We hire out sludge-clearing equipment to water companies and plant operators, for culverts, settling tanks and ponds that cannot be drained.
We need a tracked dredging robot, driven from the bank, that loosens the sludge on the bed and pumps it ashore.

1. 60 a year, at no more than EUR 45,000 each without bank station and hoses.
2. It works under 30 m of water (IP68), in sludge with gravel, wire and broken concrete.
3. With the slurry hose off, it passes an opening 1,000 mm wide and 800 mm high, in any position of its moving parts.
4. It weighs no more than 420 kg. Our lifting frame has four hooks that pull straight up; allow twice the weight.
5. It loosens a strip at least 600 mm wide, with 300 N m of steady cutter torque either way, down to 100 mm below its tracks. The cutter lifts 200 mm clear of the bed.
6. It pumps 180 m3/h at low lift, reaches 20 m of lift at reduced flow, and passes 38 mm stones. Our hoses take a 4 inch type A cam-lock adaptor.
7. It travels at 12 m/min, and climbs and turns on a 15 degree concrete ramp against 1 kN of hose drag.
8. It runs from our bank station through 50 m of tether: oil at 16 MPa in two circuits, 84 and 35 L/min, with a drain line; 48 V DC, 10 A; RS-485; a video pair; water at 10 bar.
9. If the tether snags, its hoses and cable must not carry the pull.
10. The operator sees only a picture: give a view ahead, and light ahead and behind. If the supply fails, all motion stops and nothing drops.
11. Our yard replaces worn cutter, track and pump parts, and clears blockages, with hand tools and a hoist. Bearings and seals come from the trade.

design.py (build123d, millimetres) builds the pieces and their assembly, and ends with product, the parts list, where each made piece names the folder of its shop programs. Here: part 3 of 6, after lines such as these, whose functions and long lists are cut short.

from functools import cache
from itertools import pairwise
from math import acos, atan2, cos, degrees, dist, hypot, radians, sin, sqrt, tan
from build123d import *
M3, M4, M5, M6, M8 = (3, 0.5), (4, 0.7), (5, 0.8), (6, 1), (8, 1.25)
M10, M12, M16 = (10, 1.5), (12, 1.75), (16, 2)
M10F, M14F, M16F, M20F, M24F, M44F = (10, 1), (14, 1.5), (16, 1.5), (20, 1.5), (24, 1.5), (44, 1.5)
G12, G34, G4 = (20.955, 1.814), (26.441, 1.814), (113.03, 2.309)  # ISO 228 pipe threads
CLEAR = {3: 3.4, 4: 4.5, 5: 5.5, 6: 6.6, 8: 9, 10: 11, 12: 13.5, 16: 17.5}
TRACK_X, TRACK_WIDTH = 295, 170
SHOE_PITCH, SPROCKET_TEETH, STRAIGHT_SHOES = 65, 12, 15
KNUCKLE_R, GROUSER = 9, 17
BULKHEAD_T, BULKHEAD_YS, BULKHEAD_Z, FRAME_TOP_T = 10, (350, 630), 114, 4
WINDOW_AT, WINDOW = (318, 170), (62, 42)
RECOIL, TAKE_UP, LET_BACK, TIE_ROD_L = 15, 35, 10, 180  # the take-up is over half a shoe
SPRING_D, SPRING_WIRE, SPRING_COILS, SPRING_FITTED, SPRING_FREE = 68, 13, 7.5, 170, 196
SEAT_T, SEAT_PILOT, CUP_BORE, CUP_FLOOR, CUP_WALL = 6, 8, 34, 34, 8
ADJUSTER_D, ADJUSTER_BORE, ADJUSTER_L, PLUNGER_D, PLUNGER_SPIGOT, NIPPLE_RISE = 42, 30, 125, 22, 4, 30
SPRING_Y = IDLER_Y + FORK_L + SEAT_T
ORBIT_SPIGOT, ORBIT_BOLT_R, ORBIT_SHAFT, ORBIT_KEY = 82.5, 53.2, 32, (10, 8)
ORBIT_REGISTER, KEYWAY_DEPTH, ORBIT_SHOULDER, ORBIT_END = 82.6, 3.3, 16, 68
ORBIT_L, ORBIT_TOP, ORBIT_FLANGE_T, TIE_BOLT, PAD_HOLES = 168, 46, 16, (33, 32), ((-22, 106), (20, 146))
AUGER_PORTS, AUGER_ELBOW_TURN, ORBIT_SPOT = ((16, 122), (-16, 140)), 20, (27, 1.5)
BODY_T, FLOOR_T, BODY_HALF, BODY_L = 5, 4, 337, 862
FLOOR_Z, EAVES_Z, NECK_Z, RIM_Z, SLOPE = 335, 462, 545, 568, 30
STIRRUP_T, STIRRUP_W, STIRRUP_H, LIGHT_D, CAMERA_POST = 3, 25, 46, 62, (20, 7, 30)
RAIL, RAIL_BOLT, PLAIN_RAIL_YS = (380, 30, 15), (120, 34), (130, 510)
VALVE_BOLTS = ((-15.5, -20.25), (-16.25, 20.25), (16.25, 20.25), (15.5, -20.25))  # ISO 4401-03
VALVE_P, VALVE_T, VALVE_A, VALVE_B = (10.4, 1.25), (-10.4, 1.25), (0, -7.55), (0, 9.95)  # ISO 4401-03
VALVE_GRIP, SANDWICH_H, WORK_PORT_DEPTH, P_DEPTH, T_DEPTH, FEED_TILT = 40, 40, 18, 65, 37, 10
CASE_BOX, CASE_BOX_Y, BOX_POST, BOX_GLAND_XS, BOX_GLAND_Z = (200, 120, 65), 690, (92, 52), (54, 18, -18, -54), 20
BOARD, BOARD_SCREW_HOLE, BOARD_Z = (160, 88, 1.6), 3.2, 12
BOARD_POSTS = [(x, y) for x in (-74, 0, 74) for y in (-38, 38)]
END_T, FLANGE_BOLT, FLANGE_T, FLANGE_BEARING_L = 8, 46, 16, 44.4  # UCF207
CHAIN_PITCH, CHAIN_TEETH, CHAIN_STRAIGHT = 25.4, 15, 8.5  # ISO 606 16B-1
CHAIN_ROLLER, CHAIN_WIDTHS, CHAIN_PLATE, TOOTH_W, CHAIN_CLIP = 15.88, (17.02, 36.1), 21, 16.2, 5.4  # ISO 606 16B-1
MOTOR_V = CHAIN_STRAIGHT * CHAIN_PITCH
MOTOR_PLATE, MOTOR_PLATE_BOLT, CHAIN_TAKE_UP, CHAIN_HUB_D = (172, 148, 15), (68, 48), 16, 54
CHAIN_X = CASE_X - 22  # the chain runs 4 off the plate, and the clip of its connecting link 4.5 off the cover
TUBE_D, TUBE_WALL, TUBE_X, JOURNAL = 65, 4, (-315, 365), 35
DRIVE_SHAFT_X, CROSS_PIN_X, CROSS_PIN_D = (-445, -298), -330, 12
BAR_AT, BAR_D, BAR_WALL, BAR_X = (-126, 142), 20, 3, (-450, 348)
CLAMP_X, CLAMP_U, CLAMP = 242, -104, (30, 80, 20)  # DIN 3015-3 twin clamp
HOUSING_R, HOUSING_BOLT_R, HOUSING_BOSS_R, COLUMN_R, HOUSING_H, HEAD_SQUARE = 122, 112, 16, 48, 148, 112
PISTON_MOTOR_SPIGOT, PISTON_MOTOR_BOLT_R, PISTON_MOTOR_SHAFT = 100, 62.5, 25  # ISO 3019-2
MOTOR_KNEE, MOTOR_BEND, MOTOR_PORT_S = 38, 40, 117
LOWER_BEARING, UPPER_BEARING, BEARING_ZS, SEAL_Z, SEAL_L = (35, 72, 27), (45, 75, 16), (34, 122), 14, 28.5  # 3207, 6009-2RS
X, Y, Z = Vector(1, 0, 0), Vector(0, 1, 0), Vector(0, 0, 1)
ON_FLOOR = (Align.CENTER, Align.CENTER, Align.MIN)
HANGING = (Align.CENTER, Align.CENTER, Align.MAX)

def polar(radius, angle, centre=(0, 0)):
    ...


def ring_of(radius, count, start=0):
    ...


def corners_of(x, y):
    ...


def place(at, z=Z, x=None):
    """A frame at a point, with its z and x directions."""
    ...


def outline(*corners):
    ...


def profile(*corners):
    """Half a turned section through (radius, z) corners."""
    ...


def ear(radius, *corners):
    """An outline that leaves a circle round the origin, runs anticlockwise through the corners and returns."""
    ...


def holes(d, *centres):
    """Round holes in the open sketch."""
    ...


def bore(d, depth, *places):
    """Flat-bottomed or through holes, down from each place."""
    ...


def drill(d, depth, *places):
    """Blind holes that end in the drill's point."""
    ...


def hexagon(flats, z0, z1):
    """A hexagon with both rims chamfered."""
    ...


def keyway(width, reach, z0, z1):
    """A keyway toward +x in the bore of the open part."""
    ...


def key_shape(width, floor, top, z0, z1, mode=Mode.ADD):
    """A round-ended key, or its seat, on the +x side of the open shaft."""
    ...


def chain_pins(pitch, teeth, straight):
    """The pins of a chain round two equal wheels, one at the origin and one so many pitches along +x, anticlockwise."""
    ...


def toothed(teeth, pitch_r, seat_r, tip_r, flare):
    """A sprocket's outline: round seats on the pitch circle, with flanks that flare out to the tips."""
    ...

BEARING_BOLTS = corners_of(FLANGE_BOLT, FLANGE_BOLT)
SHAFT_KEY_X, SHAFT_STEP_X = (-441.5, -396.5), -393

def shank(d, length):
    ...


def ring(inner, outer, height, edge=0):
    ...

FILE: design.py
# ---------------------------------------------------------------- bought units


def track_shoe():
    """From its pin at the origin to the next along +x; -y is the ground side, z runs across."""
    half, pitch, knuckle = TRACK_WIDTH / 2, SHOE_PITCH, KNUCKLE_R
    with BuildSketch() as hinge:
        Circle(knuckle - 0.5)
        add(outline((-5, -6), (-2, -GROUSER), (2, -GROUSER), (5, -6)))  # grouser
        Rectangle(14, 5, align=(Align.MIN, Align.CENTER))
    with BuildSketch() as eye:
        with Locations((pitch, 0)):
            Circle(knuckle - 0.5)
            Rectangle(14, 5, align=(Align.MAX, Align.CENTER))
    plate = outline((10.5, -1.5), (pitch - 10.5, -1.5), (pitch - 10.5, 2), (10.5, 2))
    horn = outline((19, 2), (46, 2), (37, 27), (28, 27))
    roller_path = outline((12, 2), (53, 2), (51, knuckle), (14, knuckle))
    rib = outline((15, -1.5), (18, -7), (47, -7), (50, -1.5))
    layers = ((plate, 10, half), (hinge.sketch, 10, 36), (eye.sketch, 37, 61), (hinge.sketch, 62, half), (horn, 10, 16), (roller_path, 26, 40), (rib, 24, 29), (rib, half - 5, half))
    with BuildPart() as shoe:
        for section, z0, z1 in layers:
            for z in (z0, -z1):
                extrude(Pos(0, 0, z) * section, z1 - z0, Z)
        Cylinder(knuckle, 19)  # the sprocket drives on this bush
        Cylinder(4, 140)  # hinge pin
        bore(13, 10, *[place((pitch / 2, 5, z), Y) for z in (56, -56)])
    return shoe.part


@cache
def track():
    shoe, pins = track_shoe(), chain_pins(SHOE_PITCH, SPROCKET_TEETH, STRAIGHT_SHOES)
    shoes = [Pos(*a) * Rot(0, 0, degrees(atan2(b[1] - a[1], b[0] - a[0]))) * shoe for a, b in pairwise([*pins, pins[0]])]
    return shoes[0].fuse(*shoes[1:])


ADJUSTER_LIP, ADJUSTER_PISTON, ADJUSTER_THREAD = 12, 25, 24


def track_adjuster():
    """Its base is z = 0, and its valve stands toward +x."""
    floor = ADJUSTER_LIP + TAKE_UP + ADJUSTER_PISTON + LET_BACK - ADJUSTER_L
    with BuildPart() as part:
        revolve(profile((0, 0), (ADJUSTER_D / 2, 0, -1), (ADJUSTER_D / 2, -ADJUSTER_L, -2), (PLUNGER_D / 2 + 0.05, -ADJUSTER_L), (PLUNGER_D / 2 + 0.05, ADJUSTER_LIP - ADJUSTER_L),
                        (ADJUSTER_BORE / 2, ADJUSTER_LIP - ADJUSTER_L), (ADJUSTER_BORE / 2, floor), (0, floor)), Axis.Z)
        bore(M16[0], ADJUSTER_THREAD, (0, 0, 0))
        with Locations(place((ADJUSTER_D / 2, 0, WINDOW_AT[0] - BULKHEAD_YS[0]), X)):
            add(hexagon(17, -3, 10))  # slackened, it lets the grease out
            add(Solid.revolve(profile((0, 10), (2.5, 10), (2.5, 15), (3.3, 17), (2, 20), (0, 20)).face(), 360, Axis.Z))  # grease nipple
    return part.part


def adjuster_plunger():
    """The face that pushes the spring cup is z = 0."""
    spigot, piston = CUP_BORE / 2 - 0.2, BULKHEAD_YS[0] - ADJUSTER_L + ADJUSTER_LIP + TAKE_UP - SPRING_Y - SPRING_FITTED - CUP_WALL
    with BuildPart() as part:
        revolve(profile((0, -PLUNGER_SPIGOT), (spigot, -PLUNGER_SPIGOT, -1), (spigot, 0), (24, 0), (24, 8, -2), (PLUNGER_D / 2, 8), (PLUNGER_D / 2, piston), (ADJUSTER_BORE / 2 - 0.05, piston),
                        (ADJUSTER_BORE / 2 - 0.05, piston + ADJUSTER_PISTON), (0, piston + ADJUSTER_PISTON)), Axis.Z)
    return part.part


CHAIN_R = CHAIN_PITCH / 2 / sin(radians(180 / CHAIN_TEETH))


def roller_chain():
    (inner, outer), pins = CHAIN_WIDTHS, chain_pins(CHAIN_PITCH, CHAIN_TEETH, CHAIN_STRAIGHT)
    with BuildPart() as part:
        with BuildSketch(Plane.XY.offset(inner / 2), Plane.XY.offset(-inner / 2 - 7)):
            with Locations((MOTOR_V / 2, 0)):
                SlotCenterToCenter(MOTOR_V, 2 * CHAIN_R + CHAIN_PLATE)
                SlotCenterToCenter(MOTOR_V, 2 * CHAIN_R - CHAIN_PLATE, mode=Mode.SUBTRACT)
        extrude(amount=7)
        with Locations(*pins):
            Cylinder(CHAIN_ROLLER / 2, inner + 1)
            Cylinder(4.1, outer)
        with Locations(*pins[3:5]):
            Cylinder(4.1, outer / 2 + CHAIN_CLIP, align=HANGING)  # the connecting link, with its clip toward the cover
    return part.part


SPROCKET_SCREW_Z = 14


@cache
def chain_sprocket():
    low, high = DRIVE_SHAFT_X[0] - CHAIN_X, SHAFT_STEP_X - CHAIN_X
    with BuildPart() as part:
        extrude(toothed(CHAIN_TEETH, CHAIN_R, CHAIN_ROLLER / 2 + 0.15, CHAIN_R + 5.5, 26), TOOTH_W / 2, both=True)
        with Locations((0, 0, low)):
            Cylinder(CHAIN_HUB_D / 2, high - low, align=ON_FLOOR)
        bore(ORBIT_SHAFT, high - low, (0, 0, high))
        keyway(ORBIT_KEY[0], ORBIT_SHAFT / 2 + KEYWAY_DEPTH, low, high)
        bore(M6[0], 14, place((-28, 0, SPROCKET_SCREW_Z), -X))
    return part.part


def orbit_ports(ports):
    return [place((x, ORBIT_TOP, z), Y, X) for x, z in ports]


@cache
def orbit_case(two_bolts, ports, nose=0):
    """The flange's face is z = 0, the shaft points to -z and the ports to +y."""
    tie_bolts, valve_end, cover, length = corners_of(*TIE_BOLT), 95 + nose, ORBIT_L + nose - 14, ORBIT_L + nose
    with BuildPart() as part:
        with BuildSketch():
            if two_bolts:
                for way in (1, -1):
                    add(Pos(way * ORBIT_BOLT_R, 0) * ear(14, (-way * 28, way * 40), (-way * 28, -way * 40)))
                Circle(48)
            else:
                RectangleRounded(104, 104, 14)
        extrude(amount=ORBIT_FLANGE_T)
        Cylinder(ORBIT_SPIGOT / 2, 6, align=HANGING)
        sections = ((16, 52, 84, 96 if two_bolts else 84, 41), (52, 66, 82, 90, 30), (66, 67, 79, 87, 29), (67, 80, 82, 90, 26), (80, 81, 79, 87, 25), (81, 94, 82, 90, 26), (94, 95, 79, 85, 25), (95, ORBIT_L, 82, 86, 24))
        for z0, z1, width, height, corner in sections:
            with BuildSketch(Plane.XY.offset(z1 + nose)):
                RectangleRounded(width, height, corner)
            extrude(amount=z0 - z1 - nose * (z0 == ORBIT_FLANGE_T))
        with BuildSketch(Plane.XZ.offset(-ORBIT_TOP)):
            with Locations((0, (valve_end + length) / 2)):
                RectangleRounded(64, length - valve_end - 2, 6)  # port pad
        extrude(amount=12)
        drill(6, 8, *[place((x, ORBIT_TOP, z + nose), Y) for x, z in PAD_HOLES])
        with BuildSketch(Plane.YZ):
            add(outline((-16, length), (-16, length - 2), (-44, length - 12), (-44, length)))  # the end cover falls away under a step
        extrude(amount=42, both=True, mode=Mode.SUBTRACT)
        with Locations(*[(x, y, valve_end) for x, y in tie_bolts]):
            Cylinder(11, cover - valve_end, align=ON_FLOOR)  # lobes round the tie bolts
        bore(26, length - cover, *[(x, y, length) for x, y in tie_bolts])
        with Locations(*[(x, y, cover) for x, y in tie_bolts]):
            Cylinder(9.5, 2, align=ON_FLOOR)
            add(hexagon(13, 2, 11))
        bore(G12[0], 15, *orbit_ports(ports))
        bore(40.2, 46, place((0, 0, -6), -Z))
        if two_bolts:
            bore(ORBIT_SPOT[0], 40 + ORBIT_SPOT[1], *[(x, y, ORBIT_FLANGE_T + 40) for x, y in ring_of(ORBIT_BOLT_R, 2)])  # spot faces, which flute the case
        bore(CLEAR[12], ORBIT_FLANGE_T, *[(x, y, ORBIT_FLANGE_T) for x, y in (ring_of(ORBIT_BOLT_R, 2) if two_bolts else ring_of(ORBIT_BOLT_R, 4, 45))])
    return part.part


@cache
def orbit_shaft():
    shoulder, end = ORBIT_SHOULDER, ORBIT_END
    with BuildPart() as part:
        revolve(profile((0, -end), (ORBIT_SHAFT / 2, -end, -1), (ORBIT_SHAFT / 2, -shoulder), (20, -shoulder), (20, 39.8), (0, 39.8)), Axis.Z)
        key_shape(ORBIT_KEY[0], 11, ORBIT_SHAFT / 2 + 3, 3 - end, -shoulder - 3)
        bore(M8[0], 24, place((0, 0, -end), -Z))
    return part.part


BENT_AXIS = Pos(0, 0, MOTOR_KNEE) * Rot(-MOTOR_BEND, 0, 0)
MOTOR_PORT_HALF, DRAIN_AT, PORT_RIBS = 52, (0, -53, 62), (6, 10, 4)  # the ribs: count, pitch, width
TYPE_PAD_HALF, MOTOR_SCREW_SEAT = 49.5, 10


def piston_motor_ports():
    """Left and right, turned the way their elbows point."""
    return [BENT_AXIS * place((way * MOTOR_PORT_HALF, 0, MOTOR_PORT_S), X * way, (0, *lean)) for way, lean in ((1, (-0.05, -1)), (-1, (-0.15, -1)))]


def drain_place():
    return BENT_AXIS * place(DRAIN_AT, -Y, (-0.5, 0, -0.86))


def bent_band(front, back, reach):
    """A side view that rises from the motor's flange between two depths, and follows its bend so far."""
    knees = [(y, MOTOR_KNEE - y * tan(radians(MOTOR_BEND / 2))) for y in (front, back)]
    ends = [polar(y, -MOTOR_BEND, polar(reach, 90 - MOTOR_BEND, (0, MOTOR_KNEE))) for y in (front, back)]
    return Plane.YZ * outline((back, 15), knees[1], ends[1], ends[0], (*knees[0], 25), (front, 15))

def piston_motor_case():
    sections = ((Pos(0, 0, 15), 92, 92, 30), (Pos(0, 0, 30) * Rot(-12, 0, 0), 92, 94, 28), (BENT_AXIS * Pos(0, 0, 18) * Rot(10, 0, 0), 90, 100, 24),
                (BENT_AXIS * Pos(0, 0, 55), 88, 94, 22), (BENT_AXIS * Pos(0, 0, 96), 84, 84, 20))
    with BuildPart() as part:
        with BuildSketch():
            RectangleRounded(HEAD_SQUARE, HEAD_SQUARE, 12)
        extrude(amount=16)
        chamfer(edges().filter_by(Plane.XY), 1.5)
        for at, width, depth, corner in sections:
            with BuildSketch(Plane(at)):
                RectangleRounded(width, depth, corner)
        loft()
        with BuildSketch(Plane(BENT_AXIS).offset(95)):
            RectangleRounded(2 * MOTOR_PORT_HALF, 80, 16)  # port block
        extrude(amount=42)
        with Locations(BENT_AXIS):
            with Locations(*[(x, y, 137) for x, y in corners_of(34, 26)], (0, 26, 137), (0, -26, 137)):
                Cylinder(7, 8, align=ON_FLOOR)  # its screws
            with Locations((0, 0, 127)), GridLocations(PORT_RIBS[1], 0, PORT_RIBS[0], 1):
                Box(PORT_RIBS[2], 86, 24)
        extrude(bent_band(DRAIN_AT[1], 0, 93), 17, both=True)  # spine, with the drain port
        extrude(bent_band(-20, 20, 80), TYPE_PAD_HALF, both=True)  # type pads, each inside a raised rim
        for way in (1, -1):
            extrude(Pos(way * TYPE_PAD_HALF, 0, 0) * bent_band(-16, 16, 76), 1.5, both=True, mode=Mode.SUBTRACT)
        Cylinder(PISTON_MOTOR_SPIGOT / 2 - 0.02, 9.8, align=HANGING)
        bore(62, 2, place((0, 0, -9.8), -Z))
        bore(35.2, 30, place((0, 0, -9.8), -Z))
        bore(50.2, 20.2, (0, 0, 20.2))
        bore(CLEAR[10], 16, *[(x, y, 16) for x, y in ring_of(PISTON_MOTOR_BOLT_R, 4, 45)])
        bore(17.5, 16 - MOTOR_SCREW_SEAT, *[(x, y, 16) for x, y in ring_of(PISTON_MOTOR_BOLT_R, 4, 45)])
        with BuildSketch(Plane.XY.offset(16)):
            with Locations(*[(1.25 * x, y) for x, y in ring_of(PISTON_MOTOR_BOLT_R, 4, 45)]):
                SlotOverall(42, 20)  # room for the flange's screws
        extrude(amount=39, mode=Mode.SUBTRACT)
        bore(G34[0], 17, *piston_motor_ports())
        bore(M16F[0], 12, drain_place())
    return part.part


def piston_motor_shaft():
    with BuildPart() as part:
        revolve(profile((0, -55), (PISTON_MOTOR_SHAFT / 2 - 0.01, -55, -1), (PISTON_MOTOR_SHAFT / 2 - 0.01, -8), (17.5, -8), (17.5, 0.1), (25, 0.1), (25, 20), (0, 20)), Axis.Z)
        key_shape(8, 8, PISTON_MOTOR_SHAFT / 2 + 3, -45, -12)
    return part.part


def mechanical_seal_head():
    shaft = LOWER_BEARING[0] / 2 - 0.035
    with BuildPart() as part:
        revolve(profile((shaft, 0), (26, 0), (26, 4), (24, 4), (24, SEAL_L - 9), (26, SEAL_L - 9), (26, SEAL_L - 4), (22, SEAL_L - 4), (22, SEAL_L), (shaft + 1, SEAL_L), (shaft + 1, 12), (shaft, 12)), Axis.Z)
    return part.part


def insert_screws():
    return [place((*polar(JOURNAL / 2 + 8, angle), FLANGE_BEARING_L - 6), (*polar(1, angle), 0)) for angle in (0, 120)]


@cache
def flange_bearing():
    with BuildPart() as part:
        with BuildSketch():
            RectangleRounded(117, 117, 12.5)
            holes(14, *BEARING_BOLTS)
        extrude(amount=FLANGE_T)
        revolve(profile((0, FLANGE_T), (48, FLANGE_T), (44, 33, 5), (0, 33)), Axis.Z)
        bore(51.4, 33, (0, 0, 33))
    return part.part


@cache
def bearing_insert():
    with BuildPart() as part:
        add(Pos(0, 0, 1) * ring(JOURNAL, 51, FLANGE_BEARING_L - 1))
        bore(M8[0], 12, *insert_screws())
    return part.part


def camlock_adaptor():
    """Type A, 4 inch, to EN 14420-7."""
    with BuildPart() as part:
        with BuildSketch(Plane.XZ):
            with BuildLine():
                Polyline((59.75, 54), (59.75, 44), (62, 42), (62, 26), (G4[0] / 2, 26), (50, 26), (50, 100), (57, 100), (59.75, 97), (59.75, 86), (59.75, 84))
                ThreePointArc((59.75, 84), (53.5, 71), (59.75, 58))
                Line((59.75, 58), (59.75, 54))
            make_face()
        revolve(axis=Axis.Z)
        with BuildSketch():
            RegularPolygon(67, 10)
            holes(G4[0], (0, 0))
        extrude(amount=26)
    return part.part


@cache
def lifting_handle():
    with BuildPart() as part:
        shank(M8[0], 9)
        revolve(profile((0, 0), (11, 0), (11, 16, 4), (0, 16)), Axis.Z)
        with BuildLine(Plane.XY.offset(11)):
            FilletPolyline((0, 16), (66, 30), (66, -30), (0, -16), radius=10, close=True)
        with BuildSketch(Plane((66, 0, 11), z_dir=Y)):
            Circle(3)
        sweep()
    return part.part


# Hose fittings: hose, bore, tube, ferrule and its length, flats, nut's top, elbow radius
SMALL, LARGE = (14, 8, 12, 21, 36, 24, 27, 22), (22, 14, 19, 30, 48, 32, 31, 30)
STUD_L, BULKHEAD_L, TAIL_L = 12, 18, 48


def mouth(size, elbow):
    """Where the hose leaves a fitting."""
    *_, ferrule_l, _, top, bend = size
    return place((bend + 4 + ferrule_l, 0, top + 3 + bend), X) if elbow else Pos(0, 0, top + 3 + ferrule_l)


@cache
def fitting(size, thread, elbow, bulkhead=False):
    """Adaptor, swivel nut and crimped hose end; an elbow turns toward +x, and a bulkhead has a second hose end inside."""
    _, inside, tube, ferrule, ferrule_l, flats, top, bend = size
    stud = BULKHEAD_L if bulkhead else STUD_L
    with BuildPart() as part:
        shank(thread[0], stud)
        add(hexagon(flats + 3, 0, 8))
        Cylinder(flats / 2 - 2, 12, align=ON_FLOOR)
        add(hexagon(flats, 11, top))
        Cylinder(tube / 2, top + 3, align=ON_FLOOR)
        if bulkhead:
            Cylinder(thread[0] / 2 - 1, TAIL_L, align=HANGING)
        bore(inside, top + 3 + TAIL_L, (0, 0, top + 3))
        if elbow:
            with BuildSketch(Plane.XY.offset(top + 3)):
                Circle(tube / 2)
                holes(inside, (0, 0))
            revolve(axis=Axis((bend, 0, top + 3), Y), revolution_arc=90)
        with Locations(mouth(size, elbow)):
            add(ferrule_of(inside, tube, ferrule, ferrule_l, 4 * elbow))
    return part.part


RUN_TEE_MOUTHS = Pos(0, 0, 126), place((50, 0, 76), X)


def run_tee():
    _, inside, tube, ferrule, ferrule_l, flats, top, _ = SMALL
    with BuildPart() as part:
        shank(G12[0], STUD_L)
        add(hexagon(flats + 3, 0, 8))
        add(hexagon(flats, 11, top))
        Cylinder(8, 85, align=ON_FLOOR)
        with Locations(*RUN_TEE_MOUTHS):
            add(ferrule_of(inside, tube, ferrule, ferrule_l, 12))
        bore(inside, 140, RUN_TEE_MOUTHS[0])
        bore(inside - 1, 50, RUN_TEE_MOUTHS[1])
    return part.part


def ferrule_of(inside, tube, outside, length, neck):
    """A crimped sleeve that ends at z = 0."""
    stem = [(tube / 2, -length), (tube / 2, -length - neck), (inside / 2, -length - neck)] if neck else [(inside / 2, -length)]
    with BuildPart() as part:
        revolve(profile((inside / 2, 0), (outside / 2, 0), (outside / 2, -length, -2), *stem), Axis.Z)
    return part.part


BANJO_MOUTH, DRAIN_MOUTH = place((58, 0, 9), X), place((150, 0, 17), X)
TEE_ARM, TEE_BRANCH, TEE_BEND, DRAIN_BORE = 52, 25, 15, 10


@cache
def banjo():
    with BuildPart() as part:
        shank(M14F[0], 10)
        revolve(profile((0, 0), (11, 0), (13, 5), (13, 13), (11, 18), (0, 18)), Axis.Z)
        add(hexagon(19, 18, 27))
        with Locations(BANJO_MOUTH):
            add(ferrule_of(5, 11, 17, 30, 18))
        bore(5, 22, place((0, 0, -10), -Z))
        bore(5, 58, BANJO_MOUTH)
    return part.part


def drain_valve():
    _, inside, tube, ferrule, *_ = LARGE
    with BuildPart() as part:
        shank(M16F[0], 10)
        revolve(profile((0, 0), (14, 0), (14, 29, -2), (0, 29)), Axis.Z)
        add(hexagon(22, 29, 36))
        with Locations(DRAIN_MOUTH):
            add(ferrule_of(inside, tube, ferrule - 3, 28, 114))
            add(hexagon(30, -112, -30))
            add(hexagon(22, -128, -115))
        bore(DRAIN_BORE, 32, place((0, 0, -10), -Z))
        bore(DRAIN_BORE, DRAIN_MOUTH.position.X, DRAIN_MOUTH)
    return part.part


def tee_mouths():
    """The run, left and right, and the branch, which turns to the left."""
    return [place(X * TEE_ARM, X), place(-X * TEE_ARM, -X), place((TEE_BEND + 28, 0, -TEE_BRANCH - TEE_BEND), X)]


@cache
def hose_tee():
    with BuildPart() as part:
        Box(18, 16, 18)
        Cylinder(5.5, TEE_BRANCH, align=HANGING)
        add(hexagon(17, -23, -11))
        with Locations(*tee_mouths()[:2]):
            add(ferrule_of(5, 11, 17, 26, 18))
            add(hexagon(17, -41, -29))
        bore(5, TEE_BRANCH, (0, 0, 0))
        with BuildSketch(Plane.XY.offset(-TEE_BRANCH)):
            Circle(5.5)
            holes(5, (0, 0))
        revolve(axis=Axis((TEE_BEND, 0, -TEE_BRANCH), -Y), revolution_arc=90)
        with Locations(tee_mouths()[2]):
            add(ferrule_of(5, 11, 17, 26, 2))
        bore(5, 2 * TEE_ARM, tee_mouths()[0])
    return part.part


@cache
def nozzle():
    with BuildPart() as part:
        shank(M10F[0], 7)
        add(hexagon(14, 0, 9))
        revolve(profile((0, 9), (6, 9), (6, 15), (3, 28), (0, 28)), Axis.Z)
        bore(2, 35, (0, 0, 28))
    return part.part


@cache
def clamp_half():
    """It stands on z = 0, with its two pipe seats 44 apart."""
    with BuildPart() as part:
        Box(*CLAMP[:2], CLAMP[2] - 0.5, align=ON_FLOOR)
        bore(BAR_D, CLAMP[0], *[place((CLAMP[0] / 2, way * (CLAMP_U - BAR_AT[0]), CLAMP[2]), X) for way in (1, -1)])
        bore(CLEAR[8], CLAMP[2], (0, 0, CLAMP[2]))
    return part.part


@cache
def clamp_plate():
    with BuildPart() as part:
        with BuildSketch():
            RectangleRounded(*CLAMP[:2], 2)
            holes(CLEAR[8], (0, 0))
        extrude(amount=3)
    return part.part


VALVE_PLUG = (62, 82)


def valve_faces(height):
    bore(CLEAR[5], height, *[(x, y, height) for x, y in VALVE_BOLTS])
    bore(6, 8, *[place((x, y, 0), -Z) for x, y in (VALVE_P, VALVE_T, VALVE_A, VALVE_B)])


@cache
def valve():
    with BuildPart() as part:
        Box(46, 68, 48, align=ON_FLOOR)
        for way in (1, -1):
            with Locations(place((0, 34 * way, 25), Y * way)):
                Cylinder(22, 56, align=ON_FLOOR)  # coil
                Cylinder(13, 72, align=ON_FLOOR)
            with Locations((0, VALVE_PLUG[0] * way, 44)):
                Box(28, 28, VALVE_PLUG[1] - 44, align=ON_FLOOR)  # EN 175301-803 plug
        valve_faces(48)
        bore(9.5, 48 - VALVE_GRIP, *[(x, y, 48) for x, y in VALVE_BOLTS])
    return part.part


def counterbalance_valve():
    with BuildPart() as part:
        Box(46, 100, SANDWICH_H, align=ON_FLOOR)
        with Locations(*[place((0, 50 * way, SANDWICH_H / 2), Y * way) for way in (1, -1)]):
            add(hexagon(22, 0, 28))  # cartridge
            add(hexagon(13, 28, 40))  # its setting screw's cap
        valve_faces(SANDWICH_H)
    return part.part


def box_glands():
    return [*[place((x, way * CASE_BOX[1] / 2, BOX_GLAND_Z), Y * way) for way in (-1, 1) for x in BOX_GLAND_XS], place((CASE_BOX[0] / 2, 0, BOX_GLAND_Z), X)]


def electrics_box():
    length, width, top = CASE_BOX
    with BuildPart() as part:
        with BuildSketch():
            RectangleRounded(2 * RAIL_BOLT[0] + 24, 2 * RAIL_BOLT[1] + 24, 8)
            holes(CLEAR[8], *corners_of(*RAIL_BOLT))
        extrude(amount=4)
        with BuildSketch():
            RectangleRounded(length, width, 8)
        extrude(amount=top)
        with BuildSketch(Plane.XY.offset(4)):
            RectangleRounded(length - 8, width - 8, 4)
            holes(14, *corners_of(*BOX_POST))
        extrude(amount=top, mode=Mode.SUBTRACT)
        with Locations(*BOARD_POSTS):
            Cylinder(3.5, BOARD_Z, align=ON_FLOOR)
        bore(M3[0], 8, *[(x, y, BOARD_Z) for x, y in BOARD_POSTS])
        bore(M4[0], 12, *[(x, y, top) for x, y in corners_of(*BOX_POST)])
        bore(M16F[0], 5, *box_glands())
    return part.part


def electrics_lid():
    with BuildPart() as part:
        with BuildSketch():
            RectangleRounded(*CASE_BOX[:2], 8)
            holes(CLEAR[4], *corners_of(*BOX_POST))
        extrude(amount=4)
    return part.part


def trunnions():
    return [place((way * LIGHT_D / 2, 0, 0), X * way) for way in (1, -1)]


def light_mount():
    with Locations(place((0, 0, 0), X)):
        Cylinder(7, LIGHT_D)
    bore(M5[0], 10, *trunnions())


LAMP_FACE, LAMP_BACK, LAMP_GLAND_L, CAMERA_FACE = 37, 28, 10, 66
REFLECTOR = (23, 8, 18)  # radius at its mouth and at its floor, and its depth


@cache
def lamp_body():
    (rim, floor, deep), seat = REFLECTOR, LAMP_FACE - 5
    with BuildPart() as part:
        revolve(profile((0, -LAMP_BACK), (28, -LAMP_BACK, 22), (28, 22), (31, 24), (31, LAMP_FACE, 2), (24, LAMP_FACE), (24, seat), (rim, seat), (floor, seat - deep), (0, seat - deep)), Axis.Z)
        light_mount()
    return part.part


def lamp_reflector():
    rim, floor, deep = REFLECTOR
    with BuildPart() as part:
        revolve(profile((0, -deep), (floor, -deep), (rim, 0), (rim - 1, 0), (floor, 1 - deep), (5, 1 - deep), (5, 3 - deep, 1), (0, 3 - deep)), Axis.Z)  # with the LED on its floor
    return part.part


def lamp_gland():
    with BuildPart() as part:
        add(hexagon(10, 0, 4))
        revolve(profile((0, 4), (4.5, 4), (4.5, LAMP_GLAND_L, 1), (0, LAMP_GLAND_L)), Axis.Z)
    return part.part


def camera_body():
    with BuildPart() as part:
        revolve(profile((0, -24), (29, -24, 3), (29, 50), (34, 50), (34, CAMERA_FACE, 2), (22, CAMERA_FACE), (22, CAMERA_FACE - 5), (0, CAMERA_FACE - 5)), Axis.Z)
        bore(5, 3, *[(x, y, CAMERA_FACE) for x, y in ring_of(28, 4, 45)])
        light_mount()
    return part.part


def camera_face():
    with BuildPart() as part:
        Cylinder(22, 2, align=ON_FLOOR)
        Cylinder(7, 4, align=ON_FLOOR)  # lens
        with Locations(*ring_of(15, 8)):
            Cylinder(3, 3.5, align=ON_FLOOR)  # ring of LEDs
    return part.part


@cache
def lamp_glass():
    with BuildPart() as part:
        Cylinder(24, 3, align=ON_FLOOR)
    return part.part


# ---------------------------------------------------------------- where the copies stand; left before right

SIDES, FLIP = (1, -1), Rot(180, 0, 0)


def side(x, y=0, z=0):
    """For a plate drawn in side view: its x runs rearward, its y up and its z to the left."""
    return place((x, y, z), X, Y)


def outward(way, x, y=0, z=0):
    return place((way * x, y, z), X * way, Y * way)


def facing_front(x, y, z):
    return place((x, y, z), -Y, X)


def facing_rear(x, y, z):
    return place((x, y, z), Y, -X)


def astride(centres, gap, t, y=0, z=0):
    """Plates, t thick, that stand gap to each side of each centre line."""
    return [side(x, y, z) for centre in centres for x in (centre + gap, centre - gap - t)]


def on(frames, z=0, points=((0, 0),)):
    return [frame * Pos(x, y, z) for frame in frames for x, y in points]


def under(frames, depth):
    return [frame * Pos(0, 0, -depth) * FLIP for frame in frames]


def both_ends(frames, z):
    return [frame * turn * Pos(0, 0, z) for frame in frames for turn in (Location(), FLIP)]


def leaning_in(ports):
    """Elbows in the rear wall that point up and toward the middle."""
    return [place((x, BODY_L, z), Y, Z) * Rot(0, 0, -lean if x > 0 else lean) for (x, z), lean in ports.items()]


def behind_walls(stems):
    return [frame for stem in stems for frame in under([stem], BODY_T if stem.position.Z > FLOOR_Z + 1 else FLOOR_T)]
